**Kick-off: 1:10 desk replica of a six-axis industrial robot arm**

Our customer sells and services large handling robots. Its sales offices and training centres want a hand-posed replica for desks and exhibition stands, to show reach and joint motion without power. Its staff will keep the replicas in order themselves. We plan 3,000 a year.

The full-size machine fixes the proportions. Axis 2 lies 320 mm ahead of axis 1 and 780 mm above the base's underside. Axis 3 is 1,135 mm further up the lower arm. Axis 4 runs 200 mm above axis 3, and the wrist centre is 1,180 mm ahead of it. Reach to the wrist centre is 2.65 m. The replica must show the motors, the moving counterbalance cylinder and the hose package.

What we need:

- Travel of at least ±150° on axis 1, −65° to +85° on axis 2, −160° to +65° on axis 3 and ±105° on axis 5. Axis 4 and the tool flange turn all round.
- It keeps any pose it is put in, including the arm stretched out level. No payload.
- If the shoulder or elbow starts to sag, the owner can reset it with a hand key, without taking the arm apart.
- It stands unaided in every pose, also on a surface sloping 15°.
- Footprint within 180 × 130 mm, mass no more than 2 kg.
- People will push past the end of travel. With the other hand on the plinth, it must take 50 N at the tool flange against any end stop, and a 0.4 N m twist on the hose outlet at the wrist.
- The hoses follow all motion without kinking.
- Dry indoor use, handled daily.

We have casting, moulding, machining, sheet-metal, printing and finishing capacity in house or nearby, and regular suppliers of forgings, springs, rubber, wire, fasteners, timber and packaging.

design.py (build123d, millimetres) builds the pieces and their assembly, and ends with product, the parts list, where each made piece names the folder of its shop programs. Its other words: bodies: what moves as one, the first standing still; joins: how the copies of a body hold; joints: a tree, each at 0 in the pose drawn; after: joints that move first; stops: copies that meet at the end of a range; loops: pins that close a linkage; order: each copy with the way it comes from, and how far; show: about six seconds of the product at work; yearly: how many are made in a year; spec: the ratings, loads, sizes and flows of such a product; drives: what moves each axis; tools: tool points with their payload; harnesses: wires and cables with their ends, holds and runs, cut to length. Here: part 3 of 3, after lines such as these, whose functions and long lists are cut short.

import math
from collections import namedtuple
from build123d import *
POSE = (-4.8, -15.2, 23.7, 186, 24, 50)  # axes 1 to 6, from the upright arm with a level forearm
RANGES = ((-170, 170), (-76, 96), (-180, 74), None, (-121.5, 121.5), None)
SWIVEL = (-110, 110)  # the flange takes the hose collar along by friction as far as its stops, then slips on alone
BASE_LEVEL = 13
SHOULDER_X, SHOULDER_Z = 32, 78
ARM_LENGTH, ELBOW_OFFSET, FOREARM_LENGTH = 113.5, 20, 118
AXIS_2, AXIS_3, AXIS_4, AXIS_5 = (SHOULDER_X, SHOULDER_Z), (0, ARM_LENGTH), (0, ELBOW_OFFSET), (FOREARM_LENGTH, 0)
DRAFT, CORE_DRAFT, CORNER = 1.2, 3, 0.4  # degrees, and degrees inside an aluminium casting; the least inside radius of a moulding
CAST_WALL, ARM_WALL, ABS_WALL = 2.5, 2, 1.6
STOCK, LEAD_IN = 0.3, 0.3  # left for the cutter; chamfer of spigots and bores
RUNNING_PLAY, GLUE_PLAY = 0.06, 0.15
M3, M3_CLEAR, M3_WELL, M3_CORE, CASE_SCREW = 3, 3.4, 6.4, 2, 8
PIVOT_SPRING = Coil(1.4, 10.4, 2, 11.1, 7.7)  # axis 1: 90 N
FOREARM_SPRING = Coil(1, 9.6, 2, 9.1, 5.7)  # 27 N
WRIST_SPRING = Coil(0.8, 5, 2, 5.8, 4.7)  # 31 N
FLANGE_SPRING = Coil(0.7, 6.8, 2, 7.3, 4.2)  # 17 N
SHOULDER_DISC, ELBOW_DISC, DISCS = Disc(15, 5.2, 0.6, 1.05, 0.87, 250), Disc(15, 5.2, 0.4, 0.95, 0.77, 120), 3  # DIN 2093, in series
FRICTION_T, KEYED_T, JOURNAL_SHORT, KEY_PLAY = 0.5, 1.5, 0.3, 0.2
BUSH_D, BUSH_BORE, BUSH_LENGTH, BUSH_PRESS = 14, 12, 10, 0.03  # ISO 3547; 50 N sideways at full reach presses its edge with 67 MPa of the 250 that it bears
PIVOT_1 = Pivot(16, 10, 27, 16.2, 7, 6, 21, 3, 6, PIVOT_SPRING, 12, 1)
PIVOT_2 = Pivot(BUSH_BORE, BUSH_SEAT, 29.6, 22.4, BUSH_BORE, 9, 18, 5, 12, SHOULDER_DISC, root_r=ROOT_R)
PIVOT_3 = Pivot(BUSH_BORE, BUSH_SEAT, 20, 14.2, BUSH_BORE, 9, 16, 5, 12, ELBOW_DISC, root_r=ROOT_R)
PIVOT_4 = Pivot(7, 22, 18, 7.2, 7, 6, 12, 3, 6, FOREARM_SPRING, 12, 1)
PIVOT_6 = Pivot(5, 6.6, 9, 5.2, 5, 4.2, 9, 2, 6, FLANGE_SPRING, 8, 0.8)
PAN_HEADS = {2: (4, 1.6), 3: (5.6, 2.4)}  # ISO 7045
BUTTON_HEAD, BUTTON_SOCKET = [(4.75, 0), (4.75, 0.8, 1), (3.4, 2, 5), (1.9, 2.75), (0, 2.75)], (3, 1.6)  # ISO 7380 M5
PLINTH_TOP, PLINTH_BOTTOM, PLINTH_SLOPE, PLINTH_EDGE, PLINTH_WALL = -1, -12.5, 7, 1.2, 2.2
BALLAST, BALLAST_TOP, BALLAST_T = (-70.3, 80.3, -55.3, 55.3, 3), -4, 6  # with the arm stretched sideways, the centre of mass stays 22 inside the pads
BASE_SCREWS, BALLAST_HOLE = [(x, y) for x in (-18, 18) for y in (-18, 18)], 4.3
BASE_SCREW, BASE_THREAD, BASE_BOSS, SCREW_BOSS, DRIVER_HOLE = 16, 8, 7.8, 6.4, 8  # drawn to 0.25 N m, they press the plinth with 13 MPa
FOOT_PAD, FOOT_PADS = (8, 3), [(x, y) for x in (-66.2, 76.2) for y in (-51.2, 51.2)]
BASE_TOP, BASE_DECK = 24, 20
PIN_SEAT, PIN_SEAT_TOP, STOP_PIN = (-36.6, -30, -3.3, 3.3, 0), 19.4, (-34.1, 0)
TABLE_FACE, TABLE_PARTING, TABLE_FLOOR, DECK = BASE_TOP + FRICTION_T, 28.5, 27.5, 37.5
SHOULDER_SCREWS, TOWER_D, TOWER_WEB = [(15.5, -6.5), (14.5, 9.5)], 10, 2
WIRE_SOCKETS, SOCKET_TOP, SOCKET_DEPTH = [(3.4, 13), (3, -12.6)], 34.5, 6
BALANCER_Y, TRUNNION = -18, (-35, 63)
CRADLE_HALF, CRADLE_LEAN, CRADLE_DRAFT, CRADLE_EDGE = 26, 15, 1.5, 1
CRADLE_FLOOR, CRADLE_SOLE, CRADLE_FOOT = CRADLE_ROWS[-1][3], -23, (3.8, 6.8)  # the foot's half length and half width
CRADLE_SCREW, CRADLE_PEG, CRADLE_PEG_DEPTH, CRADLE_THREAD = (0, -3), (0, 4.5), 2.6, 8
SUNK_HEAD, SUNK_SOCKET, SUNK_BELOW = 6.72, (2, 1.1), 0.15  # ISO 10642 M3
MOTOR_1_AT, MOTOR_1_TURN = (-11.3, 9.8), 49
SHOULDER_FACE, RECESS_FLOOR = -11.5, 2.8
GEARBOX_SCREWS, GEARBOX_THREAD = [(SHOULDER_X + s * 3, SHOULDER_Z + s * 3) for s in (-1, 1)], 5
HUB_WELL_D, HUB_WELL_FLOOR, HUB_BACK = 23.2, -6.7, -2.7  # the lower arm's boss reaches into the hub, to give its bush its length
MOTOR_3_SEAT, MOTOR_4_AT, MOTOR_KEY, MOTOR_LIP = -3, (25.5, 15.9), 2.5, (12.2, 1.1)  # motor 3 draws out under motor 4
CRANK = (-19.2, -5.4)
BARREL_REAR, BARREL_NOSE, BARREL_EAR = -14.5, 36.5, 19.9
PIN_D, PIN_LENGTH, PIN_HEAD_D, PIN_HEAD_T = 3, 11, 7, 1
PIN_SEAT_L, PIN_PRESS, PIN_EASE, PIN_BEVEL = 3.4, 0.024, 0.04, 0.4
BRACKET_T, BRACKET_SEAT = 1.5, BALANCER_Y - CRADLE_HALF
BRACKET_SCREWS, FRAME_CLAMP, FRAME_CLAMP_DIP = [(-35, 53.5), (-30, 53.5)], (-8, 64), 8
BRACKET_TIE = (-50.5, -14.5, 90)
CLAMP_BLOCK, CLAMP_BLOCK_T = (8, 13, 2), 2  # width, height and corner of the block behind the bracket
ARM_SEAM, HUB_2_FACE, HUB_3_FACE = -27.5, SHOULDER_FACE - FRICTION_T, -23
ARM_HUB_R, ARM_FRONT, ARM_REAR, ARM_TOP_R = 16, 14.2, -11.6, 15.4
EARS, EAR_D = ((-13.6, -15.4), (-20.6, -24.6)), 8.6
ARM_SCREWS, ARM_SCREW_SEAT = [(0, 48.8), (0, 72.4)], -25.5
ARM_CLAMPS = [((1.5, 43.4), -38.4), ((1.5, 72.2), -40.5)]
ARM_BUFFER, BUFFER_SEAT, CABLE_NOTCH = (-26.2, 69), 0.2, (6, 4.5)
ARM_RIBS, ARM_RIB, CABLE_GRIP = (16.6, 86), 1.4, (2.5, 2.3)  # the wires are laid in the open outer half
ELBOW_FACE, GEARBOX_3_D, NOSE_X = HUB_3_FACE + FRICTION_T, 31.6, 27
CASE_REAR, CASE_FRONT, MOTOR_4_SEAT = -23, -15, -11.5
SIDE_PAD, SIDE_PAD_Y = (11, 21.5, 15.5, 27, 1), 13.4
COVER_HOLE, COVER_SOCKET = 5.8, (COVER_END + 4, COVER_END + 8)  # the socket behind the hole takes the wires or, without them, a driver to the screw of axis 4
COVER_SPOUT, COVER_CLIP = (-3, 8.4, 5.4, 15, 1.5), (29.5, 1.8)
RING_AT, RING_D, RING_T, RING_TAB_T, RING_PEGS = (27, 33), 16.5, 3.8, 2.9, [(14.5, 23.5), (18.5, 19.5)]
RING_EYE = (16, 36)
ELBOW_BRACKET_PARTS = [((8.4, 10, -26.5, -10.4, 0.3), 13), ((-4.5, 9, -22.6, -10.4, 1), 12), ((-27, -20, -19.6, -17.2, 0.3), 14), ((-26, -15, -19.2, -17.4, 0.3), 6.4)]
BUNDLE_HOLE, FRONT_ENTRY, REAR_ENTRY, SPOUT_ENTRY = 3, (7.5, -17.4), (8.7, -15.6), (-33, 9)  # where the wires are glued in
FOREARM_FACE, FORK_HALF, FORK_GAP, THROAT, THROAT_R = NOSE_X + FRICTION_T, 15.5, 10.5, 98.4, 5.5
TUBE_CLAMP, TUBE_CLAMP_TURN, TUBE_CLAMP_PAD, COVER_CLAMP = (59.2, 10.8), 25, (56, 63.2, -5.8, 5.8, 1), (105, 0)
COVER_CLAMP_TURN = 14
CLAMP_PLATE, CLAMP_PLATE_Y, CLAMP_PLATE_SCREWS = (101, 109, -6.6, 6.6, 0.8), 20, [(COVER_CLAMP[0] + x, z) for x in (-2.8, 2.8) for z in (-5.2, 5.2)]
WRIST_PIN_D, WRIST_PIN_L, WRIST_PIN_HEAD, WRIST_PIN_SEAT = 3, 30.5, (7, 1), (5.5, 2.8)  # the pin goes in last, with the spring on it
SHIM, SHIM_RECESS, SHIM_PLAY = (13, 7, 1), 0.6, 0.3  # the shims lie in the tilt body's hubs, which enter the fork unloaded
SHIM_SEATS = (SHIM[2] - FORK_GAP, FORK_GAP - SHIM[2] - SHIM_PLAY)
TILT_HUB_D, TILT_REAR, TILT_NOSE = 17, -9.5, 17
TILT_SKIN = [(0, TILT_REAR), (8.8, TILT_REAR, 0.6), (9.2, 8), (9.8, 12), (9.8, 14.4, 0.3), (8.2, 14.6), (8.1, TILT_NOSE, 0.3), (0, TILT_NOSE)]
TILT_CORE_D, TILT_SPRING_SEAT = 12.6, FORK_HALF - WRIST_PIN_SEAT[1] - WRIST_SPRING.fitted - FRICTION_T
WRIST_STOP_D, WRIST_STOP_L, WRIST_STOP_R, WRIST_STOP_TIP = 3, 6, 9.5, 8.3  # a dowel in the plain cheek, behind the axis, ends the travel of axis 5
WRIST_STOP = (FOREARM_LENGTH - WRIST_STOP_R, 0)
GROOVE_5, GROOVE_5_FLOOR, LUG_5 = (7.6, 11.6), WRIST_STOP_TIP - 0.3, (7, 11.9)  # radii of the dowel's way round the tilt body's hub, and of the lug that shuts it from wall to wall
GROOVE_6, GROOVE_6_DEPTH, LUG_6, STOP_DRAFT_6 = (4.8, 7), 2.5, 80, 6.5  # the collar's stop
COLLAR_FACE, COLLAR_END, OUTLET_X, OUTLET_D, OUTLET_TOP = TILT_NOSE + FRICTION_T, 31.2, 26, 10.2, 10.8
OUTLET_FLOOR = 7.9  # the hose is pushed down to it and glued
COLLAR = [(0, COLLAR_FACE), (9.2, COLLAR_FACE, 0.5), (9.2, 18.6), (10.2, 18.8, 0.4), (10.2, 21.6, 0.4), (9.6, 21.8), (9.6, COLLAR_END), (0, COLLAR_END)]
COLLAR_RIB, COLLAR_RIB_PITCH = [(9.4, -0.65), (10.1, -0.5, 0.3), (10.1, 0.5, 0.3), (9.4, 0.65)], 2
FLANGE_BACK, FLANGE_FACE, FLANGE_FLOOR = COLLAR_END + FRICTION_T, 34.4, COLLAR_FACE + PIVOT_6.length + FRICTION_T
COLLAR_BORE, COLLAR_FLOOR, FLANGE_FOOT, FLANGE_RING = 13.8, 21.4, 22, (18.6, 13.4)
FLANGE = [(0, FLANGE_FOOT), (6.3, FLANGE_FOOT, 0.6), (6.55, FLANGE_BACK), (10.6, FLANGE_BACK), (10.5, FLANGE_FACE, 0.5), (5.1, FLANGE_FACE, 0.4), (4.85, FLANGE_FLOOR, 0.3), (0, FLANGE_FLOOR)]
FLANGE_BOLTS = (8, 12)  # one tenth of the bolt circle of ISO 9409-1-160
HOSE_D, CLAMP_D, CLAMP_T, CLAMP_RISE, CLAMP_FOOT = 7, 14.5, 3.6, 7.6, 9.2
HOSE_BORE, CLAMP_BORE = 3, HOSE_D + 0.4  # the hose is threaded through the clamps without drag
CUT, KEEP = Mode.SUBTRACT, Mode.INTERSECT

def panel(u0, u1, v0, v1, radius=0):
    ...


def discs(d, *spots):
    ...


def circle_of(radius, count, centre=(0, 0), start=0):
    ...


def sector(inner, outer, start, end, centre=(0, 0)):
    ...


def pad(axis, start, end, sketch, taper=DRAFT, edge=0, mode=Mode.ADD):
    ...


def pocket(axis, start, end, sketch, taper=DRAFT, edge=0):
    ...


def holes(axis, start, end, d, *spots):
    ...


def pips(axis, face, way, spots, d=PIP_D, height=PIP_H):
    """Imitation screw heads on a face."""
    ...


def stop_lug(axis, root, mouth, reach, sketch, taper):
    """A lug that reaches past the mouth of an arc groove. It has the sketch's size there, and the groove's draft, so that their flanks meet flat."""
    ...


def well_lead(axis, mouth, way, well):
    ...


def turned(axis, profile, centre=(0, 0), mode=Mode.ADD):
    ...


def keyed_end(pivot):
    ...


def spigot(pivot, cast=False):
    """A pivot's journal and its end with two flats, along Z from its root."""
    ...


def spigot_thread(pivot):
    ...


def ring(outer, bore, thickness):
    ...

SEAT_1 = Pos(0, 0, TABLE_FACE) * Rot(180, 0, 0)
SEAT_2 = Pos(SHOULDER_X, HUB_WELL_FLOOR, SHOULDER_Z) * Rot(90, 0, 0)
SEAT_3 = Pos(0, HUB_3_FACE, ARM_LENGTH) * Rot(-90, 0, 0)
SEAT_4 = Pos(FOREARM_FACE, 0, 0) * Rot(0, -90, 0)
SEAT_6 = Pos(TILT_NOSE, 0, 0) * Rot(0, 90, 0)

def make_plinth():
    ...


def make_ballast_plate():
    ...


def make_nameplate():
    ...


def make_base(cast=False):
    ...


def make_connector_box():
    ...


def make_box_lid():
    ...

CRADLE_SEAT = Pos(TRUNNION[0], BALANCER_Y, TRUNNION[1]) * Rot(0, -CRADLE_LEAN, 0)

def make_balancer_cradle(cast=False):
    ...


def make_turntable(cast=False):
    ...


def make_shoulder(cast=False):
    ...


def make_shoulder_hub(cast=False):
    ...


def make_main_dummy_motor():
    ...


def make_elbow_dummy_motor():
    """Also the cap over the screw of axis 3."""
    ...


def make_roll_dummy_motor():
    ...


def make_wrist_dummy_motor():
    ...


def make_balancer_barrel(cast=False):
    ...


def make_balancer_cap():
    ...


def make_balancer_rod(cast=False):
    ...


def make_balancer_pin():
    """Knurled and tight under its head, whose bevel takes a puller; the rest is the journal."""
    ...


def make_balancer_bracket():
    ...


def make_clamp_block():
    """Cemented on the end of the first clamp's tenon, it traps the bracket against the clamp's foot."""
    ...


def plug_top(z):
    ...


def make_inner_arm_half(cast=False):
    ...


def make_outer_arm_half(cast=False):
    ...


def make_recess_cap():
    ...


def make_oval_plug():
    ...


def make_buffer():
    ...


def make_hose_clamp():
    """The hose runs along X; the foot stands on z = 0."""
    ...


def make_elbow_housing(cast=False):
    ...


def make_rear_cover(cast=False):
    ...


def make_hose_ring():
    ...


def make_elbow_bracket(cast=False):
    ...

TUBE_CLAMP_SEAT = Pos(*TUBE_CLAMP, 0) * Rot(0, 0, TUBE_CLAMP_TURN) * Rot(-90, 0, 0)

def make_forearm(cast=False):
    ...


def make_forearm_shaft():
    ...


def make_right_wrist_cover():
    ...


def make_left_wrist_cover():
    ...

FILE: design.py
def make_tilt_body(cast=False):
    flank = 180 - RANGES[4][1] - math.degrees(math.asin(WRIST_STOP_D / 2 / WRIST_STOP_R))
    with BuildPart() as part:
        turned("x", TILT_SKIN)
        for side, seat in zip((-1, 1), SHIM_SEATS):
            pad("y", 0, seat + side * SHIM_RECESS, discs(TILT_HUB_D), 2, 0.5)
            pocket("y", seat + side * SHIM_RECESS, seat, discs(SHIM[0] + 0.3), 4)
        turned("y", [(GROOVE_5[0] - 0.3, FORK_GAP), (GROOVE_5[0], GROOVE_5_FLOOR), (GROOVE_5[1], GROOVE_5_FLOOR), (GROOVE_5[1] + 0.3, FORK_GAP)], mode=CUT)
        stop_lug("y", 0, WRIST_STOP_TIP + LEAD_IN, SHIM_SEATS[1] + SHIM_RECESS - WRIST_STOP_TIP - LEAD_IN, sector(*LUG_5, 90 - flank, 90 + flank), CORE_DRAFT)
        pips("x", TILT_SKIN[4][1] + 0.1, 1, circle_of(8.9, 18, start=10), 1.1, 0.8)
        pocket("x", TILT_REAR, TILT_NOSE - GROOVE_6_DEPTH - ARM_WALL, discs(TILT_CORE_D), 1.8, 1)
        pocket("x", TILT_NOSE, TILT_NOSE - GROOVE_6_DEPTH, sector(*GROOVE_6, 90 + SWIVEL[0] - LUG_6 / 2, 90 + SWIVEL[1] + LUG_6 / 2), STOP_DRAFT_6)
        pocket("y", SHIM_SEATS[1], TILT_SPRING_SEAT, discs(WRIST_PIN_SEAT[0] + 0.7), 4)
        add(SEAT_6 * spigot(PIVOT_6, cast))
        if not cast:
            add(SEAT_6 * spigot_thread(PIVOT_6), mode=CUT)
            holes("y", *SHIM_SEATS, WRIST_PIN_D)
    return part.part


def collar_room():
    """The room for the flange's hub, and the bore that turns on the stub."""
    with BuildPart() as feature:
        pad("x", COLLAR_END, COLLAR_FLOOR, discs(COLLAR_BORE), 1, 0.5)
        pad("x", COLLAR_FLOOR, COLLAR_FACE, discs(PIVOT_6.d + 0.2), 0.6)
    return feature.part


def make_hose_collar():
    with BuildPart() as part:
        turned("x", COLLAR)
        for k in (-1, 0, 1):
            turned("x", [(r, OUTLET_X + k * COLLAR_RIB_PITCH + x, *corner) for r, x, *corner in COLLAR_RIB])
        pad("z", 0, OUTLET_TOP, discs(OUTLET_D, (OUTLET_X, 0)), edge=0.3)
        add(collar_room(), mode=CUT)
        pocket("z", OUTLET_TOP, OUTLET_FLOOR, discs(HOSE_D + 0.3, (OUTLET_X, 0)))
        with Locations((OUTLET_X, 0, 0)):
            well_lead("z", OUTLET_TOP, -1, HOSE_D / 2 + GLUE_PLAY)
        stop_lug("x", COLLAR_FACE, TILT_NOSE, GROOVE_6_DEPTH - 0.3, sector(GROOVE_6[0] + 0.25, GROOVE_6[1] - 0.25, -LUG_6 / 2, LUG_6 / 2), STOP_DRAFT_6)
    return part.part


def make_tool_flange():
    with BuildPart() as part:
        turned("x", FLANGE)
        pips("x", FLANGE_FACE, 1, circle_of(*FLANGE_BOLTS), height=0.5)
        pocket("x", FLANGE_FLOOR, FLANGE_FOOT, discs(PIVOT_6.d + 0.2), 0.6)
    return part.part


# ---- Washers and standard parts

def make_friction_washer(pivot):
    return ring(pivot.friction_d, pivot.friction_bore, FRICTION_T)


def make_thrust_washer(pivot):
    return ring(pivot.keyed_d, pivot.key_d + 0.2, FRICTION_T)


def make_flange_thrust_washer():
    return ring(*FLANGE_RING, FRICTION_T)


def make_wrist_thrust_washer():
    return ring(WRIST_PIN_SEAT[0] - 0.3, WRIST_PIN_D + 0.1, FRICTION_T)


def make_friction_shim():
    return ring(*SHIM)


def make_pivot_bush():
    return ring(BUSH_D + BUSH_PRESS, BUSH_BORE, BUSH_LENGTH)


def make_keyed_washer(pivot):
    with BuildPart() as part:
        with BuildSketch():
            Circle(pivot.keyed_d / 2)
        extrude(amount=KEYED_T)
        with BuildSketch():
            Circle((pivot.key_d + KEY_PLAY) / 2)
            Rectangle(pivot.keyed_d, pivot.flats + KEY_PLAY, mode=KEEP)
        extrude(amount=KEYED_T, mode=CUT)
    return part.part


def make_cap_washer(pivot):
    return ring(pivot.cap_d, pivot.thread + 0.2, pivot.cap_t)


def make_coil_spring(coil):
    return ring(coil.outer, coil.outer - 2 * coil.wire, coil.fitted)


def make_disc_spring(spring):
    with BuildPart() as part:
        turned("z", [(spring.outer / 2, 0), (spring.outer / 2, spring.strip), (spring.bore / 2, spring.fitted), (spring.bore / 2, spring.fitted - spring.strip)])
    return part.part


def make_screw(thread, length):
    head, height = PAN_HEADS[thread]
    tip = 0.12 * thread
    with BuildPart() as part:
        turned("z", [(0, -length), (thread / 2 - tip, -length), (thread / 2, tip - length), (thread / 2, 0), (head / 2, 0), (head / 2, height, height / 2), (0, height)])
        for turn in (0, 90):
            with Locations(Rot(0, 0, turn)):
                pocket("z", height, height / 2, panel(-0.45 * thread, 0.45 * thread, -0.1 * thread, 0.1 * thread), 0)
    return part.part


def make_adjusting_screw():
    r, length, top, (key, depth) = PIVOT_2.thread / 2, PIVOT_2.screw, BUTTON_HEAD[-1][1], BUTTON_SOCKET
    with BuildPart() as part:
        turned("z", [(0, -length), (r - 2 * LEAD_IN, -length), (r, 2 * LEAD_IN - length), (r, 0), *BUTTON_HEAD])
        with BuildSketch(Plane.XY.offset(top)):
            RegularPolygon(key / 2, 6, major_radius=False)
        extrude(amount=-depth, mode=CUT)
    return part.part


def make_cradle_screw():
    r, rim, (key, depth) = M3 / 2, SUNK_HEAD / 2, SUNK_SOCKET
    with BuildPart() as part:
        turned("z", [(0, -CASE_SCREW), (r - LEAD_IN, -CASE_SCREW), (r, LEAD_IN - CASE_SCREW), (r, r - rim), (rim, 0), (0, 0)])
        with BuildSketch():
            RegularPolygon(key / 2, 6, major_radius=False)
        extrude(amount=-depth, mode=CUT)
    return part.part


def make_wrist_stop_pin():
    r, length = WRIST_STOP_D / 2, WRIST_STOP_L
    with BuildPart() as part:
        turned("z", [(0, 0), (r - LEAD_IN, 0), (r, LEAD_IN), (r, length - LEAD_IN), (r - LEAD_IN, length), (0, length)])
    return part.part


def make_wrist_pin():
    """Its knurled seat is pressed into one cheek as far as the head, and backs the spring; its tip lies in the other cheek."""
    (head_d, head_t), (seat_d, seat_l) = WRIST_PIN_HEAD, WRIST_PIN_SEAT
    tight, free = (seat_d + PIN_PRESS) / 2, (WRIST_PIN_D - PIN_EASE) / 2
    with BuildPart() as part:
        turned("z", [(0, head_t), (head_d / 2, head_t), (head_d / 2, 0), (tight, 0), (tight, LEAD_IN - seat_l), (tight - LEAD_IN, -seat_l), (free, -seat_l),
                     (free, 2 * LEAD_IN - WRIST_PIN_L), (free - 2 * LEAD_IN, -WRIST_PIN_L), (0, -WRIST_PIN_L)])
    return part.part


def make_foot_pad():
    with BuildPart() as part:
        pad("z", 0, -FOOT_PAD[1], discs(FOOT_PAD[0]), 15)
    return part.part


# ---- Where the links stand

BASE = Pos(0, 0, BASE_LEVEL) * Rot(0, 0, 180)
FRAME = BASE * Rot(0, 0, POSE[0])
ARM = FRAME * Pos(SHOULDER_X, 0, SHOULDER_Z) * Rot(0, POSE[1], 0)
ELBOW = ARM * Pos(0, 0, ARM_LENGTH) * Rot(0, POSE[2], 0)
FOREARM = ELBOW * Pos(0, 0, ELBOW_OFFSET) * Rot(POSE[3], 0, 0)
WRIST = FOREARM * Pos(FOREARM_LENGTH, 0, 0) * Rot(0, POSE[4], 0)
TOOL = WRIST * Rot(POSE[5] - 90, 0, 0)  # at zero the collar's outlet faces the hose side
TO_X, TO_REAR, TO_LEFT, TO_RIGHT, DOWN = Rot(0, 90, 0), Rot(0, -90, 0), Rot(-90, 0, 0), Rot(90, 0, 0), Rot(180, 0, 0)  # where a piece's Z points
PIVOTS = {1: (PIVOT_1, FRAME * SEAT_1), 2: (PIVOT_2, FRAME * SEAT_2), 3: (PIVOT_3, ARM * SEAT_3), 4: (PIVOT_4, FOREARM * SEAT_4), 6: (PIVOT_6, WRIST * SEAT_6)}


def balancer(lean):
    """The barrel's rise in degrees, and the distance from its trunnions to the rod's eye, at a lean of the lower arm."""
    pin = (Pos(SHOULDER_X - TRUNNION[0], 0, SHOULDER_Z - TRUNNION[1]) * Rot(0, lean, 0) * Pos(CRANK[0], 0, CRANK[1])).position
    return math.degrees(math.atan2(pin.Z, pin.X)), pin.length


RISE, REACH = balancer(POSE[1])
BARREL = FRAME * Pos(TRUNNION[0], BALANCER_Y, TRUNNION[1]) * Rot(0, -RISE, 0)
ROD = BARREL * Pos(REACH, 0, 0)
BRACKET_FACE = BRACKET_SEAT - BRACKET_T
CLAMPS = [FRAME * Pos(FRAME_CLAMP[0], BRACKET_FACE, FRAME_CLAMP[1]) * TO_RIGHT * Rot(0, 0, 180 - FRAME_CLAMP_DIP),
          *[ARM * Pos(x, seat, z) * TO_RIGHT * Rot(0, 0, 90) for (x, z), seat in ARM_CLAMPS],
          FOREARM * TUBE_CLAMP_SEAT, FOREARM * Pos(COVER_CLAMP[0], CLAMP_PLATE_Y, COVER_CLAMP[1]) * TO_LEFT * Rot(0, 0, -COVER_CLAMP_TURN)]


def stacked(axis, layer):
    """Where a layer of a friction pivot lies."""
    pivot, seat = PIVOTS[axis]
    spring = keyed_end(pivot)
    cap = spring + pivot.spring.fitted * (1 if pivot.cap_d else DISCS)
    return seat * Pos(0, 0, {"friction": HUB_WELL_FLOOR - SHOULDER_FACE if axis == 2 else 0, "bush": pivot.root_r, "thrust": spring - KEYED_T - FRICTION_T,
                             "keyed": spring - KEYED_T, "spring": spring, "cap": cap, "screw": cap + pivot.cap_t}[layer])


def in_series(axis):
    """Where the disc springs of a pivot lie: every second one upside down."""
    height = PIVOTS[axis][0].spring.fitted
    return [stacked(axis, "spring") * Pos(0, 0, (k + k % 2) * height) * Rot(180 * (k % 2), 0, 0) for k in range(DISCS)]


def at(link, x=0, y=0, z=0):
    return list((link * Pos(x, y, z)).position)


def way(link, x, y, z):
    return list(((link * Pos(x, y, z)).position - link.position).normalized())


if __name__ == "__main__":
    main_motor, clamp, buffer, oval_plug, pin = make_main_dummy_motor(), make_hose_clamp(), make_buffer(), make_oval_plug(), make_balancer_pin()
    shim, foot_pad, cap_washer = make_friction_shim(), make_foot_pad(), make_cap_washer(PIVOT_1)
    bush, adjusting_screw, shoulder_disc, elbow_disc = make_pivot_bush(), make_adjusting_screw(), make_disc_spring(SHOULDER_DISC), make_disc_spring(ELBOW_DISC)
    pivot_screw, case_screw = make_screw(M3, PIVOT_1.screw), make_screw(M3, CASE_SCREW)
    base_screw, bracket_screw = make_screw(M3, BASE_SCREW), make_screw(2, PIVOT_6.screw)
    assembly = Compound(children=[
        BASE * make_plinth(),  # Plinth-1
        BASE * Pos(0, 0, BALLAST_TOP - BALLAST_T) * make_ballast_plate(),  # Ballast plate-1
        BASE * Pos(0, 0, PLINTH_TOP) * make_nameplate(),  # Nameplate-1
        *[BASE * Pos(x, y, BALLAST_TOP - BALLAST_T) * foot_pad for x, y in FOOT_PADS],  # Foot pad
        *[BASE * Pos(x, y, BALLAST_TOP - BALLAST_T) * DOWN * base_screw for x, y in BASE_SCREWS],  # Base screw
        BASE * make_base(),  # Base-1
        BASE * make_connector_box(),  # Connector box-1
        BASE * make_box_lid(),  # Box lid-1
        BASE * Pos(*STOP_PIN, PIN_SEAT_TOP) * buffer,  # Buffer-1
        FRAME * make_turntable(),  # Turntable-1
        FRAME * CRADLE_SEAT * make_balancer_cradle(),  # Balancer cradle-1
        FRAME * CRADLE_SEAT * Pos(*CRADLE_SCREW, CRADLE_FLOOR - SUNK_BELOW) * make_cradle_screw(),  # Cradle screw-1
        FRAME * make_shoulder(),  # Shoulder-1
        FRAME * make_shoulder_hub(),  # Shoulder hub-1
        *[FRAME * Pos(x, y, DECK - TOWER_WEB) * DOWN * case_screw for x, y in SHOULDER_SCREWS],  # Case screw
        *[FRAME * Pos(x, RECESS_FLOOR + 1.5, z) * TO_LEFT * case_screw for x, z in GEARBOX_SCREWS],  # Case screw
        FRAME * Pos(*MOTOR_1_AT, DECK) * Rot(0, 0, MOTOR_1_TURN) * main_motor,  # Main dummy motor-1
        FRAME * Pos(SHOULDER_X, RECESS_FLOOR, SHOULDER_Z) * TO_LEFT * Rot(0, 0, 180) * main_motor,  # Main dummy motor-2
        FRAME * make_balancer_bracket(),  # Balancer bracket-1
        FRAME * Pos(FRAME_CLAMP[0], BRACKET_FACE + BRACKET_T + CLAMP_BLOCK_T, FRAME_CLAMP[1]) * TO_RIGHT * make_clamp_block(),  # Clamp block-1
        *[FRAME * Pos(x, BRACKET_FACE, z) * TO_RIGHT * bracket_screw for x, z in BRACKET_SCREWS],  # Bracket screw
        BARREL * make_balancer_barrel(),  # Balancer barrel-1
        BARREL * make_balancer_cap(),  # Balancer cap-1
        ROD * make_balancer_rod(),  # Balancer rod-1
        BARREL * Pos(0, CRADLE_HALF - PIN_HEAD_T, 0) * TO_LEFT * pin,  # Balancer pin-1
        BARREL * Pos(0, PIN_HEAD_T - CRADLE_HALF, 0) * TO_RIGHT * pin,  # Balancer pin-2
        ARM * Pos(CRANK[0], EARS[1][1], CRANK[1]) * TO_RIGHT * pin,  # Balancer pin-3
        ARM * make_inner_arm_half(),  # Inner arm half-1
        ARM * make_outer_arm_half(),  # Outer arm half-1
        *[ARM * Pos(x, ARM_SCREW_SEAT, z) * TO_LEFT * case_screw for x, z in ARM_SCREWS],  # Case screw
        *[ARM * Pos(x, plug_top(z), z) * TO_LEFT * oval_plug for x, z in ARM_SCREWS],  # Oval plug
        ARM * make_recess_cap(),  # Recess cap-1
        ARM * Pos(ARM_FRONT + BUFFER_SEAT, *ARM_BUFFER) * TO_X * buffer,  # Buffer-2
        ELBOW * make_elbow_housing(),  # Elbow housing-1
        ELBOW * make_rear_cover(),  # Rear cover-1
        ELBOW * Pos(0, MOTOR_3_SEAT, 0) * TO_LEFT * make_elbow_dummy_motor(),  # Elbow dummy motor-1
        ELBOW * Pos(MOTOR_4_SEAT, *MOTOR_4_AT) * TO_X * make_roll_dummy_motor(),  # Roll dummy motor-1
        ELBOW * make_hose_ring(),  # Hose ring-1
        ELBOW * make_elbow_bracket(),  # Elbow bracket-1
        FOREARM * make_forearm(),  # Forearm-1
        FOREARM * SEAT_4 * make_forearm_shaft(),  # Forearm shaft-1
        FOREARM * make_right_wrist_cover(),  # Right wrist cover-1
        FOREARM * make_left_wrist_cover(),  # Left wrist cover-1
        WRIST * Pos(0, FORK_HALF, 0) * TO_LEFT * make_wrist_pin(),  # Wrist pin-1
        FOREARM * Pos(WRIST_STOP[0], WRIST_STOP_TIP, WRIST_STOP[1]) * TO_LEFT * make_wrist_stop_pin(),  # Wrist stop pin-1
        *[WRIST * Pos(0, y, 0) * turn * shim for y, turn in zip(SHIM_SEATS, (TO_RIGHT, TO_LEFT))],  # Friction shim
        WRIST * Pos(0, TILT_SPRING_SEAT, 0) * TO_LEFT * make_wrist_thrust_washer(),  # Wrist thrust washer-1
        WRIST * Pos(0, TILT_SPRING_SEAT + FRICTION_T, 0) * TO_LEFT * make_coil_spring(WRIST_SPRING),  # Wrist spring-1
        WRIST * make_tilt_body(),  # Tilt body-1
        WRIST * Pos(TILT_REAR, 0, 0) * TO_REAR * make_wrist_dummy_motor(),  # Wrist dummy motor-1
        TOOL * make_hose_collar(),  # Hose collar-1
        TOOL * make_tool_flange(),  # Tool flange-1
        *[place * clamp for place in CLAMPS],  # Hose clamp
        stacked(1, "friction") * make_friction_washer(PIVOT_1),  # Base friction washer-1
        stacked(2, "friction") * make_friction_washer(PIVOT_2),  # Shoulder friction washer-1
        stacked(3, "friction") * make_friction_washer(PIVOT_3),  # Elbow friction washer-1
        stacked(4, "friction") * make_friction_washer(PIVOT_4),  # Forearm friction washer-1
        stacked(6, "friction") * make_friction_washer(PIVOT_6),  # Flange friction washer-1
        stacked(1, "thrust") * make_thrust_washer(PIVOT_1),  # Base thrust washer-1
        stacked(2, "thrust") * make_thrust_washer(PIVOT_2),  # Shoulder thrust washer-1
        stacked(3, "thrust") * make_thrust_washer(PIVOT_3),  # Elbow thrust washer-1
        stacked(4, "thrust") * make_thrust_washer(PIVOT_4),  # Forearm thrust washer-1
        TOOL * Pos(COLLAR_END, 0, 0) * TO_X * make_flange_thrust_washer(),  # Flange thrust washer-1
        stacked(1, "keyed") * make_keyed_washer(PIVOT_1),  # Base keyed washer-1
        stacked(2, "keyed") * make_keyed_washer(PIVOT_2),  # Shoulder keyed washer-1
        stacked(3, "keyed") * make_keyed_washer(PIVOT_3),  # Elbow keyed washer-1
        stacked(4, "keyed") * make_keyed_washer(PIVOT_4),  # Forearm keyed washer-1
        stacked(6, "keyed") * make_keyed_washer(PIVOT_6),  # Flange keyed washer-1
        *[stacked(axis, "bush") * bush for axis in (2, 3)],  # Pivot bush
        stacked(1, "spring") * make_coil_spring(PIVOT_SPRING),  # Pivot spring-1
        *[place * shoulder_disc for place in in_series(2)],  # Shoulder disc spring
        *[place * elbow_disc for place in in_series(3)],  # Elbow disc spring
        stacked(4, "spring") * make_coil_spring(FOREARM_SPRING),  # Forearm spring-1
        stacked(6, "spring") * make_coil_spring(FLANGE_SPRING),  # Flange spring-1
        *[stacked(axis, "cap") * cap_washer for axis in (1, 4)],  # Cap washer M3
        stacked(6, "cap") * make_cap_washer(PIVOT_6),  # Cap washer M2-1
        *[stacked(axis, "screw") * pivot_screw for axis in (1, 4)],  # Pivot screw M3
        *[stacked(axis, "screw") * adjusting_screw for axis in (2, 3)],  # Adjusting screw
        stacked(6, "screw") * make_screw(PIVOT_6.thread, PIVOT_6.screw),  # Pivot screw M2-1
    ])


# ---- The product

GREY, BLACK = "#d2d3d0 paint", "black plastic"
HAND = 50  # newtons against a stop, while the other hand holds the plinth
TWIST = 0.4  # newton metres of two fingers on the hose collar
STACKS = {1: ["Base thrust washer-1", "Base keyed washer-1", "Pivot spring-1", "Cap washer M3-1", "Pivot screw M3-1"],
          2: ["Shoulder thrust washer-1", "Shoulder keyed washer-1", "Shoulder disc spring-1", "Shoulder disc spring-2", "Shoulder disc spring-3", "Adjusting screw-1"],
          3: ["Elbow thrust washer-1", "Elbow keyed washer-1", "Elbow disc spring-1", "Elbow disc spring-2", "Elbow disc spring-3", "Adjusting screw-2"],
          4: ["Forearm thrust washer-1", "Forearm keyed washer-1", "Forearm spring-1", "Cap washer M3-2", "Pivot screw M3-2"],
          5: ["Wrist pin-1", "Wrist spring-1", "Wrist thrust washer-1"],
          6: ["Flange keyed washer-1", "Flange spring-1", "Cap washer M2-1", "Pivot screw M2-1"]}

JOINT_NAMES = ("Base", "Shoulder", "Elbow", "Forearm", "Flange")


def made(material, finish, *names):
    return {name: {"folder": name.lower().replace(" ", "_"), "material": material, "finish": finish} for name in names}


def copies(name, *numbers):
    return [f"{name}-{n}" for n in numbers]


def put(names, link, x, y, z, travel=30):
    return {"put": [names] if isinstance(names, str) else names, "from": way(link, x, y, z), "travel": travel}


def preload(axis):
    return [put(name, PIVOTS[axis][1], 0, 0, 1, 45) for name in STACKS[axis]]


def adjustable_preload(axis):
    """The disc springs are threaded on their screw, and go in with it."""
    seat, (thrust, keyed, *springs, screw), group = PIVOTS[axis][1], STACKS[axis], f"screw of axis {axis}"
    return [put(thrust, seat, 0, 0, 1, 45), put(keyed, seat, 0, 0, 1, 45),
            {"group": group, "steps": [{"put": [screw]}, *[put(name, seat, 0, 0, -1) for name in springs[::-1]]]}, put(f"@{group}", seat, 0, 0, 1, 45)]


def hinge(axis, on, moves, link, spot, direction, holds_by):
    ends = {"range": [end - POSE[axis - 1] for end in RANGES[axis - 1]]} if RANGES[axis - 1] else {}
    return {"name": f"axis {axis}", "type": "hinge", "on": on, "moves": moves, "at": at(link, *spot), "axis": way(link, *direction), **ends, "holds_by": holds_by}


def posed(seconds, *angles):
    swivel = min(max(angles[5], SWIVEL[0]), SWIVEL[1]) - POSE[5]
    return {"move": {**{f"axis {k + 1}": angle - POSE[k] for k, angle in enumerate(angles)}, "collar swivel": swivel}, "seconds": seconds}


# ---- Imitation wiring: nothing carries current, and there is no supply. The wires have PVC jackets; each cut end is pushed into a socket and glued.

def cut_end(body, link, spot, out):
    return {"by": "open", "body": body, "at": at(link, *spot), "out": way(link, *out)}


def hold(link, spot, along, **how):
    return {**how, "at": at(link, *spot), "along": way(link, *along)}


def clamp_holds(*numbers):
    return {f"clamp {k}": hold(CLAMPS[k - 1], (0, 0, CLAMP_RISE), (1, 0, 0), by=f"Hose clamp-{k}") for k in numbers}


def led(link, *spots):
    return [at(link, *spot) for spot in spots]


def dummy_wires(name, start, end, colours):
    return [[f"{name} dummy {k}", f"{start}.{k}", f"{end}.{k}", f"AWG26 flex {colour}", 0] for k, colour in enumerate(colours, 1)]


NOTCH_Y, CORES = ARM_SEAM - CABLE_NOTCH[1] / 2, ("black", "red", "green", "blue")
GLUED, TAIL = 2.5, 3  # from a socket's mouth to the middle of the glue, and on to the cut end
# Both hoses are closed-cell CR sponge with a smooth skin, which stays round in a bend and loads the wrist with under 0.01 N m
HOSE_TUBE, HOSE_CORD = f"black sponge rubber tube {HOSE_D}x{HOSE_BORE}", "solid black sponge rubber cord"
HOSE_SLANT = 0.2  # the hose lies aslant in the flared bores of the first two clamps and the last, which keeps its loops wide
WRIST_ARCH = 72  # from the last clamp to the collar: it reaches every stop, and is too short to throw a loop
BLOCK_REAR, BLOCK_FRONT = ELBOW_BRACKET_PARTS[1][0][:2]


def harness(name, start, end, colours, runs, holds=(), **more):
    """Wires between two sockets, each (name, copy, body, link, spot of the glue, way out)."""
    ends, mouths, tails = {}, {}, []
    for socket, copy, body, link, spot, out in (start, end):
        ends[f"cut end in {socket}"] = cut_end(body, link, Vector(spot) - Vector(out) * TAIL, out)
        mouths[socket] = hold(link, spot, out, by="glue", on=copy)
        tails.append([f"cut end in {socket}", TAIL, socket])
    return {"name": name, **more, "ends": ends, "holds": {**mouths, **dict(holds)}, "runs": tails + runs, "wires": dummy_wires(name, *ends, colours)}


def hose(name, kind, start, end, run, holds):
    """A hose that is threaded through its clamps and glued in two seats, each (name, copy, body, link, spot of the cut end, way out)."""
    ends = {f"cut end in {seat}": {"on": copy, **cut_end(*place)} for seat, copy, *place in (start, end)}
    first, last = ends
    return {"name": name, "ends": ends, "holds": holds, "runs": [[first, *run, last]], "cables": [{"kind": kind, "d": HOSE_D, "from": first, "to": last}]}


HARNESSES = [
    hose("Dress pack", HOSE_TUBE, ("clamp 1", "Hose clamp-1", "frame", CLAMPS[0], (CLAMP_T / 2, 0, CLAMP_RISE), (-1, HOSE_SLANT, 0)),
         ("ring", "Hose ring-1", "elbow", ELBOW, (RING_AT[0], -SIDE_PAD_Y, RING_AT[1]), (0, -1, 0)),
         [110, *led(FRAME, (15, -52, 57), (32, -50, 61), (41, -48, 78), (35, -46, 98)), "clamp 2", 29, "clamp 3", 104, *led(ARM, (4, -49, 96), (18, -46, 118)), *led(ELBOW, (22, -33, 29))],
         {"clamp 2": hold(CLAMPS[1], (0, 0, CLAMP_RISE), (1, HOSE_SLANT, 0), by="Hose clamp-2"), **clamp_holds(3)}),
    harness("Frame wires", ("well", "Turntable-1", "frame", FRAME, (*WIRE_SOCKETS[0], SOCKET_TOP - GLUED), (0, 0, 1)),
            ("hose", "Hose clamp-1", "frame", CLAMPS[0], (CLAMP_T / 2 - TAIL, HOSE_SLANT * TAIL, CLAMP_RISE), (1, -HOSE_SLANT, 0)), CORES,
            [{"via": ["well", 100, *led(FRAME, (2.5, 12, 42), (1.5, 9, 55), (-3, 3, 69), (-12, 2, 75.5), (-26, -1, 83.5), (-37, -3, 88), (-47, -7, 90.5)), "bracket"], "cover": "shrink"},
             {"via": ["bracket", 72, *led(FRAME, (-49, -18, 88.7), (-45, -19.5, 87.4), (-42, -21, 84.4), (-39, -25, 81.4), (-35, -34, 78.5), (-28, -44, 72.5), (-18, -52, 66)), "hose"], "dressed": True}],
            {"bracket": hold(FRAME, BRACKET_TIE, (0, -1, -0.23), by="tape", on="Balancer bracket-1")}),
    harness("Elbow wires", ("hose", "Hose ring-1", "elbow", ELBOW, (RING_AT[0], -SIDE_PAD_Y - TAIL, RING_AT[1]), (0, 1, 0)),
            ("block", "Elbow bracket-1", "elbow", ELBOW, (BLOCK_FRONT + 1 - GLUED, *FRONT_ENTRY), (1, 0, 0)), CORES,
            [{"via": ["hose", 80, *led(ELBOW, (25, -3, 34.5), (22, 9, 32), (21.5, 16, 24), (20, 16, 12), (15, 12, -2), (15.5, 8.5, -13.5)), "block"], "dressed": True}]),
    harness("Motor wires", ("well", "Turntable-1", "frame", FRAME, (*WIRE_SOCKETS[1], SOCKET_TOP - GLUED), (0, 0, 1)),
            ("spout", "Rear cover-1", "elbow", ELBOW, (SPOUT_ENTRY[0], COVER_SPOUT[1] - GLUED, SPOUT_ENTRY[1]), (0, 1, 0)), ["black"] * 4,
            [["well", 90, *led(FRAME, (4, -15, 41), (9, -27, 47), (22, -39, 62), (29, -35, 80)), *led(ARM, (0, NOTCH_Y, 14)), "rib 1",
              70, *led(ARM, (-2, -28.5, 32), (-6, -29, 48), (-6, -29, 72)), "rib 2",
              88, *led(ARM, (0, NOTCH_Y, 99), (-1, -37, 112)), *led(ELBOW, (-4, -39, 13), (4, -29, 28)), "eye"],
             {"via": ["eye", 92, *led(ELBOW, (16, -2, 35.5), (16, 10, 32), (16, 16.5, 24), (17, 17, 12), (12, 20, 4.8), (-4, 26, 4.5), (-15, 29.5, 2.2)), "clip"], "dressed": True},
             ["clip", 30, *led(ELBOW, (-31, 26, 2), (-33, 17, 6)), "spout"]],
            {**{f"rib {k}": hold(ARM, (0, ARM_SEAM - CABLE_GRIP[1] / 2, z), (0, 0, 1), by="Outer arm half-1") for k, z in enumerate(ARM_RIBS, 1)},
             "eye": hold(ELBOW, (RING_EYE[0], -SIDE_PAD_Y - RING_TAB_T / 2, RING_EYE[1]), (0, 1, 0), by="Hose ring-1"),
             "clip": hold(ELBOW, (CASE_REAR - 1.2, *COVER_CLIP), (-1, 0, 0), by="Rear cover-1")}, after="Outer arm half-1"),
    harness("Rear loop", ("cover", "Rear cover-1", "elbow", ELBOW, (COVER_SOCKET[0] + 1, *AXIS_4), (-1, 0, 0)),
            ("block", "Elbow bracket-1", "elbow", ELBOW, (BLOCK_REAR + ABS_WALL / 2, *REAR_ENTRY), (-1, 0, 0)), ("black", "red", "black", "black"),
            [["cover", 61, *led(ELBOW, (-42, 0, 14), (-37, 2, 2), (-23, 7, -7)), "block"]]),
    hose("Wrist hose", HOSE_CORD, ("hatch", "Forearm-1", "forearm", FOREARM, (39.6, 4.4, 0), (0.42, 0.9, 0)),
         ("outlet", "Hose collar-1", "collar", TOOL, (OUTLET_X, 0, OUTLET_FLOOR), (0, 0, 1)),
         [22, "clamp 4", 52, *led(FOREARM, (82, 26, -4)), "clamp 5", WRIST_ARCH, *led(FOREARM, (116, 28.5, 7), (128, 30, 13), (140, 27, 14.5), (147, 18, 9))],
         {**clamp_holds(4), "clamp 5": hold(CLAMPS[4], (0, 0, CLAMP_RISE), (1, -HOSE_SLANT, 0), by="Hose clamp-5")}),
]

product = {
    "name": "Hand-posed 1:10 desk replica of a six-axis industrial robot arm",
    "yearly": 3000,  # an estimate
    "pieces": {
        **made("zinc", GREY, "Base", "Turntable", "Balancer cradle", "Shoulder", "Shoulder hub", "Balancer rod"),
        **made("aluminium A380", GREY, "Inner arm half", "Outer arm half", "Elbow housing", "Forearm", "Tilt body"),  # what swings out is light
        **made("ABS", GREY, "Connector box", "Box lid", "Main dummy motor", "Elbow dummy motor", "Roll dummy motor", "Wrist dummy motor", "Balancer barrel", "Balancer cap",
               "Recess cap", "Rear cover", "Hose ring", "Hose clamp", "Right wrist cover", "Left wrist cover"),
        **made("ABS", BLACK, "Plinth", "Buffer", "Oval plug", "Elbow bracket", "Clamp block", "Hose collar", "Tool flange"),
        **made("mild steel S235", "zinc steel", "Ballast plate"),
        **made("structural steel S355", "black paint", "Balancer bracket"),
        **made("aluminium 5052-H32", "aluminium", "Nameplate"),
        **made("free-cutting steel 11SMnPb30", "zinc steel", "Forearm shaft", "Wrist pin"),
        **made("spring steel", "blackened steel", "Pivot spring", "Forearm spring", "Wrist spring", "Flange spring"),
        **made("free-cutting steel 11SMnPb30", GREY, "Balancer pin"),
        **made("acetal (POM)", BLACK, "Friction shim", "Wrist thrust washer", *[f"{name} {kind} washer" for name in JOINT_NAMES for kind in ("friction", "thrust")]),
        **made("stainless steel 304", "stainless steel", *[f"{name} keyed washer" for name in JOINT_NAMES]),
        "Foot pad": {"bought": f"FOOT {FOOT_PAD[0]}x{FOOT_PAD[1]}"},
        "Base screw": {"bought": f"ISO7045 M3x{BASE_SCREW}"},  # all screws are of class 8.8, with a dry locking patch
        "Case screw": {"bought": f"ISO7045 M3x{CASE_SCREW}"},
        "Cradle screw": {"bought": f"ISO10642 M3x{CASE_SCREW}", "finish": "blackened steel"},
        "Bracket screw": {"bought": f"ISO7045 M2x{PIVOT_6.screw}", "finish": "blackened steel"},
        **{f"Pivot screw M{p.thread}": {"bought": f"ISO7045 M{p.thread}x{p.screw}", "finish": finish} for p, finish in ((PIVOT_6, "blackened steel"), (PIVOT_1, "zinc steel"))},
        **{f"Cap washer M{p.thread}": {"bought": f"large washer M{p.thread}, {p.cap_d} across, {p.cap_t} thick, 200 HV", "material": "steel", "finish": finish}
           for p, finish in ((PIVOT_6, "blackened steel"), (PIVOT_1, "zinc steel"))},
        "Adjusting screw": {"bought": f"ISO7380 M{PIVOT_2.thread}x{PIVOT_2.screw}", "finish": "zinc steel"},  # its nylon patch keeps the setting; the keyed washer keeps the joint's torque off it
        **{f"{name} disc spring": {"bought": "disc spring DIN 2093 {0.outer} x {0.bore} x {0.strip}, free height {0.free}, {0.newtons} N as fitted".format(disc),
                                   "material": "spring steel", "finish": "blackened steel"} for name, disc in (("Shoulder", SHOULDER_DISC), ("Elbow", ELBOW_DISC))},
        "Pivot bush": {"bought": f"dry wrapped bush ISO 3547, steel with a PTFE lining, {BUSH_BORE} x {BUSH_D} x {BUSH_LENGTH}", "material": "steel", "finish": "zinc steel"},
        "Wrist stop pin": {"bought": f"ISO2338 {WRIST_STOP_D}x{WRIST_STOP_L}"},
    },
    "bodies": {  # a friction washer lies free between two links, and is counted to one of them
        "base": ["Base-1", "Plinth-1"],
        "frame": ["Turntable-1", "Balancer cradle-1", "Cradle screw-1", "Shoulder-1", "Shoulder hub-1", "Balancer bracket-1", "Hose clamp-1", "Clamp block-1", "Shoulder friction washer-1", *copies("Case screw", 1, 2, 3, 4),
                  *copies("Main dummy motor", 1, 2), *copies("Bracket screw", 1, 2), *copies("Balancer pin", 1, 2), *STACKS[1], *STACKS[2]],
        "barrel": ["Balancer barrel-1", "Balancer cap-1"],
        "rod": ["Balancer rod-1"],
        "lower arm": ["Inner arm half-1", "Outer arm half-1", "Pivot bush-1", "Balancer pin-3", "Recess cap-1", "Buffer-2", "Elbow friction washer-1", *copies("Case screw", 5, 6),
                      *copies("Oval plug", 1, 2), *copies("Hose clamp", 2, 3), *STACKS[3]],
        "elbow": ["Elbow housing-1", "Pivot bush-2", "Rear cover-1", "Elbow dummy motor-1", "Roll dummy motor-1", "Hose ring-1", "Elbow bracket-1"],
        "forearm": ["Forearm-1", "Forearm shaft-1", "Wrist stop pin-1", "Right wrist cover-1", "Left wrist cover-1", "Forearm friction washer-1", *copies("Hose clamp", 4, 5), *STACKS[4], *STACKS[5]],
        "wrist": ["Tilt body-1", "Wrist dummy motor-1", "Flange friction washer-1", *copies("Friction shim", 1, 2), *STACKS[6]],
        "collar": ["Hose collar-1", "Flange thrust washer-1"],
        "flange": ["Tool flange-1"],
    },
    "joins": [[name, host, "glue"] for host, names in {  # on faces masked from the paint; the nameplate and the pads are self-adhesive
        "Plinth-1": ["Nameplate-1"], "Ballast plate-1": copies("Foot pad", 1, 2, 3, 4), "Base-1": ["Connector box-1", "Buffer-1"], "Connector box-1": ["Box lid-1"],
        "Turntable-1": ["Main dummy motor-1"], "Shoulder-1": ["Main dummy motor-2"], "Balancer barrel-1": ["Balancer cap-1"],
        "Balancer bracket-1": ["Hose clamp-1", "Clamp block-1"], "Hose clamp-1": ["Clamp block-1"],
        "Inner arm half-1": ["Buffer-2", *copies("Oval plug", 1, 2)], "Outer arm half-1": copies("Hose clamp", 2, 3),
        "Elbow housing-1": ["Rear cover-1", "Roll dummy motor-1", "Hose ring-1", "Elbow bracket-1"],
        "Forearm-1": ["Right wrist cover-1", "Left wrist cover-1", "Hose clamp-4"], "Left wrist cover-1": ["Hose clamp-5"],
        "Tilt body-1": ["Wrist dummy motor-1"]}.items() for name in names]
    + [["Balancer pin-1", "Balancer cradle-1", "press"], ["Balancer pin-2", "Balancer cradle-1", "press"], ["Balancer pin-3", "Inner arm half-1", "press"],
       ["Pivot bush-1", "Inner arm half-1", "press"], ["Pivot bush-2", "Elbow housing-1", "press"], ["Wrist pin-1", "Forearm-1", "press"], ["Wrist stop pin-1", "Forearm-1", "press"],
       ["Recess cap-1", "Inner arm half-1", "press"], ["Elbow dummy motor-1", "Elbow housing-1", "press"]],  # these two are pushed in and drawn out by hand
    "joints": [
        hinge(1, "base", "frame", FRAME, (0, 0, BASE_TOP), (0, 0, 1), ["Base friction washer-1", "Turntable-1"]),
        {**hinge(2, "frame", "lower arm", ARM, (0, HUB_2_FACE, 0), (0, 1, 0), ["Shoulder friction washer-1", "Inner arm half-1"]),
         "after": {"axis 3": -66 - POSE[2]}},  # nothing locks it: with the elbow so, the upper arm clears both table and balancer
        hinge(3, "lower arm", "elbow", ELBOW, (0, ELBOW_FACE, 0), (0, 1, 0), ["Elbow friction washer-1", "Elbow housing-1"]),
        hinge(4, "elbow", "forearm", FOREARM, (NOSE_X, 0, 0), (1, 0, 0), ["Forearm friction washer-1", "Elbow housing-1"]),
        hinge(5, "forearm", "wrist", WRIST, (0, 0, 0), (0, 1, 0), ["Friction shim-1", "Forearm-1"]),
        hinge(6, "wrist", "flange", TOOL, (FLANGE_FOOT, 0, 0), (1, 0, 0), ["Flange keyed washer-1", "Tool flange-1"]),
        {**hinge(6, "wrist", "collar", TOOL, (COLLAR_FACE, 0, 0), (1, 0, 0), ["Flange friction washer-1", "Hose collar-1"]),
         "name": "collar swivel", "range": [end - POSE[5] for end in SWIVEL]},
        {"name": "balancer swing", "type": "hinge", "on": "frame", "moves": "barrel", "at": at(BARREL), "axis": way(BARREL, 0, -1, 0)},
        {"name": "balancer stroke", "type": "slide", "on": "barrel", "moves": "rod", "at": at(BARREL, BARREL_NOSE), "axis": way(BARREL, 1, 0, 0)},
    ],
    "loops": [{"between": ["rod", "lower arm"], "at": at(ROD), "axis": way(ROD, 0, 1, 0)}],
    "stops": [{"joint": f"axis {axis}", "at": end - POSE[axis - 1], "between": pair} for axis, pair in (
        (1, ["Turntable-1", "Base-1"]), (2, ["Inner arm half-1", "Shoulder-1"]), (3, ["Elbow housing-1", "Inner arm half-1"]), (5, ["Tilt body-1", "Wrist stop pin-1"])) for end in RANGES[axis - 1]]
    + [{"joint": "collar swivel", "at": end - POSE[5], "between": ["Hose collar-1", "Tilt body-1"]} for end in SWIVEL],
    "drives": [],  # posed by hand: the motors are dummies
    "harnesses": HARNESSES,
    "order": [
        {"group": "wrist", "steps": [  # a drop of spirit, which dries off, keeps each shim in its recess
            {"put": ["Tilt body-1"]}, *[put(name, WRIST, 1, 0, 0) for name in ("Flange friction washer-1", "Hose collar-1", "Flange thrust washer-1", "Tool flange-1")], *preload(6),
            put("Wrist dummy motor-1", WRIST, -1, 0, 0), put("Friction shim-2", WRIST, 0, 1, 0), put("Friction shim-1", WRIST, 0, -1, 0)]},
        {"group": "wrist pin", "steps": [{"put": STACKS[5][:1]}, *[put(name, WRIST, 0, -1, 0, 40) for name in STACKS[5][1:]]]},
        {"group": "elbow", "steps": [{"put": ["Elbow housing-1"]}, put("Pivot bush-2", ELBOW, 0, -1, 0)]},
        {"group": "upper arm", "steps": [
            {"put": ["Forearm-1"]}, put("Forearm shaft-1", FOREARM, -1, 0, 0), put("@wrist", FOREARM, 1, 0, 0, 45), put("@wrist pin", FOREARM, 0, 1, 0, 40),
            put("Wrist stop pin-1", FOREARM, 0, 1, 0), put("Right wrist cover-1", FOREARM, 0, -1, 0), put("Left wrist cover-1", FOREARM, 0, 1, 0), put("Forearm friction washer-1", FOREARM, -1, 0, 0, 40),
            put("@elbow", ELBOW, -1, 0, 0, 45), *preload(4), put("Rear cover-1", ELBOW, -1, 0, 0), put("Hose ring-1", ELBOW, 0, -1, 0)]},
        {"group": "frame", "steps": [
            {"put": ["Shoulder-1"]}, put("Shoulder hub-1", FRAME, 0, -1, 0), put(copies("Case screw", 3, 4), FRAME, 0, 1, 0),
            put("Turntable-1", FRAME, 0, 0, -1, 45), put(copies("Case screw", 1, 2), FRAME, 0, 0, -1, 40),
            *[put(name, FRAME * CRADLE_SEAT, 0, 0, 1) for name in ("Balancer cradle-1", "Cradle screw-1")],
            put("Main dummy motor-1", FRAME, 0, 0, 1), put("Main dummy motor-2", FRAME, 0, 1, 0)]},
        {"group": "inner half", "steps": [{"put": ["Inner arm half-1"]}, put("Pivot bush-1", ARM, 0, 1, 0)]},
        {"group": "lower arm", "steps": [
            {"put": ["Outer arm half-1"]}, put("@inner half", ARM, 0, 1, 0), put(copies("Case screw", 5, 6), ARM, 0, 1, 0),
            put(copies("Oval plug", 1, 2), ARM, 0, 1, 0), put("Buffer-2", ARM, 1, 0, 0)]},
        {"put": ["Base-1"]}, put("Buffer-1", BASE, 0, 0, 1), put("Connector box-1", BASE, -1, 0, 0), put("Box lid-1", BASE, 0, 0, 1),
        put("Base friction washer-1", BASE, 0, 0, 1), put("@frame", BASE, 0, 0, 1), *preload(1),
        put("Shoulder friction washer-1", FRAME, 0, -1, 0), put("@lower arm", FRAME, 0, -1, 0, 50), *adjustable_preload(2), put("Recess cap-1", ARM, 0, -1, 0),
        {"group": "balancer", "steps": [{"put": ["Balancer barrel-1"]}, put("Balancer rod-1", BARREL, 1, 0, 0, 50)]},
        # The barrel is still open while its side pins are pressed: a grooved horn anvil enters from the rear and backs the wall on which the cradle's ear lies
        put("@balancer", BARREL, -1, 0, 0, 80), put("Balancer pin-1", FRAME, 0, 1, 0), *[put(name, FRAME, 0, -1, 0, 40) for name in copies("Balancer pin", 2, 3)],
        put("Balancer cap-1", BARREL, -1, 0, 0),
        put("Elbow friction washer-1", ARM, 0, 1, 0), put("@upper arm", ARM, 0, 1, 0), *adjustable_preload(3),
        put("Elbow dummy motor-1", ELBOW, 0, 1, 0, 45), put("Elbow bracket-1", ELBOW, 0, 1, 0),
        {"put": ["Roll dummy motor-1"], "path": [[1.5 * c for c in way(ELBOW, 1, 0, 0)], [30 * c for c in way(ELBOW, 0, 1, 1)]]},
        {"group": "bracket", "steps": [{"put": ["Balancer bracket-1"]}, put("Hose clamp-1", FRAME, 0, -1, 0), put("Clamp block-1", FRAME, 0, 1, 0)]},
        put("@bracket", FRAME, 0, -1, 0), put(copies("Bracket screw", 1, 2), FRAME, 0, -1, 0),
        put("Plinth-1", BASE, 0, 0, -1), put("Ballast plate-1", BASE, 0, 0, -1), put(copies("Base screw", 1, 2, 3, 4), BASE, 0, 0, -1),
        put(copies("Foot pad", 1, 2, 3, 4), BASE, 0, 0, -1), put("Nameplate-1", BASE, 0, 0, 1),
        *[put(f"Hose clamp-{k}", place, 0, 0, 1) for k, place in enumerate(CLAMPS[1:], 2)],
    ],
    "show": [posed(1.5, 50, 40, -5, 180, -55, -20), posed(1, 10, -45, 30, 90, 30, 90), posed(1.5, -125, 35, 0, 0, 55, 40), posed(1.2, -20, 80, -80, 0, -40, -80), posed(1.5, *POSE)],
    "tools": [{"on": "Tool flange-1", "at": at(TOOL, FLANGE_FACE), "payload_kg": 0}],
    "spec": {"grams": 1500,
             "loads": [{"joint": f"axis {axis}", "newtons": HAND} for axis in (1, 2, 3, 5)] + [{"joint": "collar swivel", "newton_metres": TWIST}]},
}
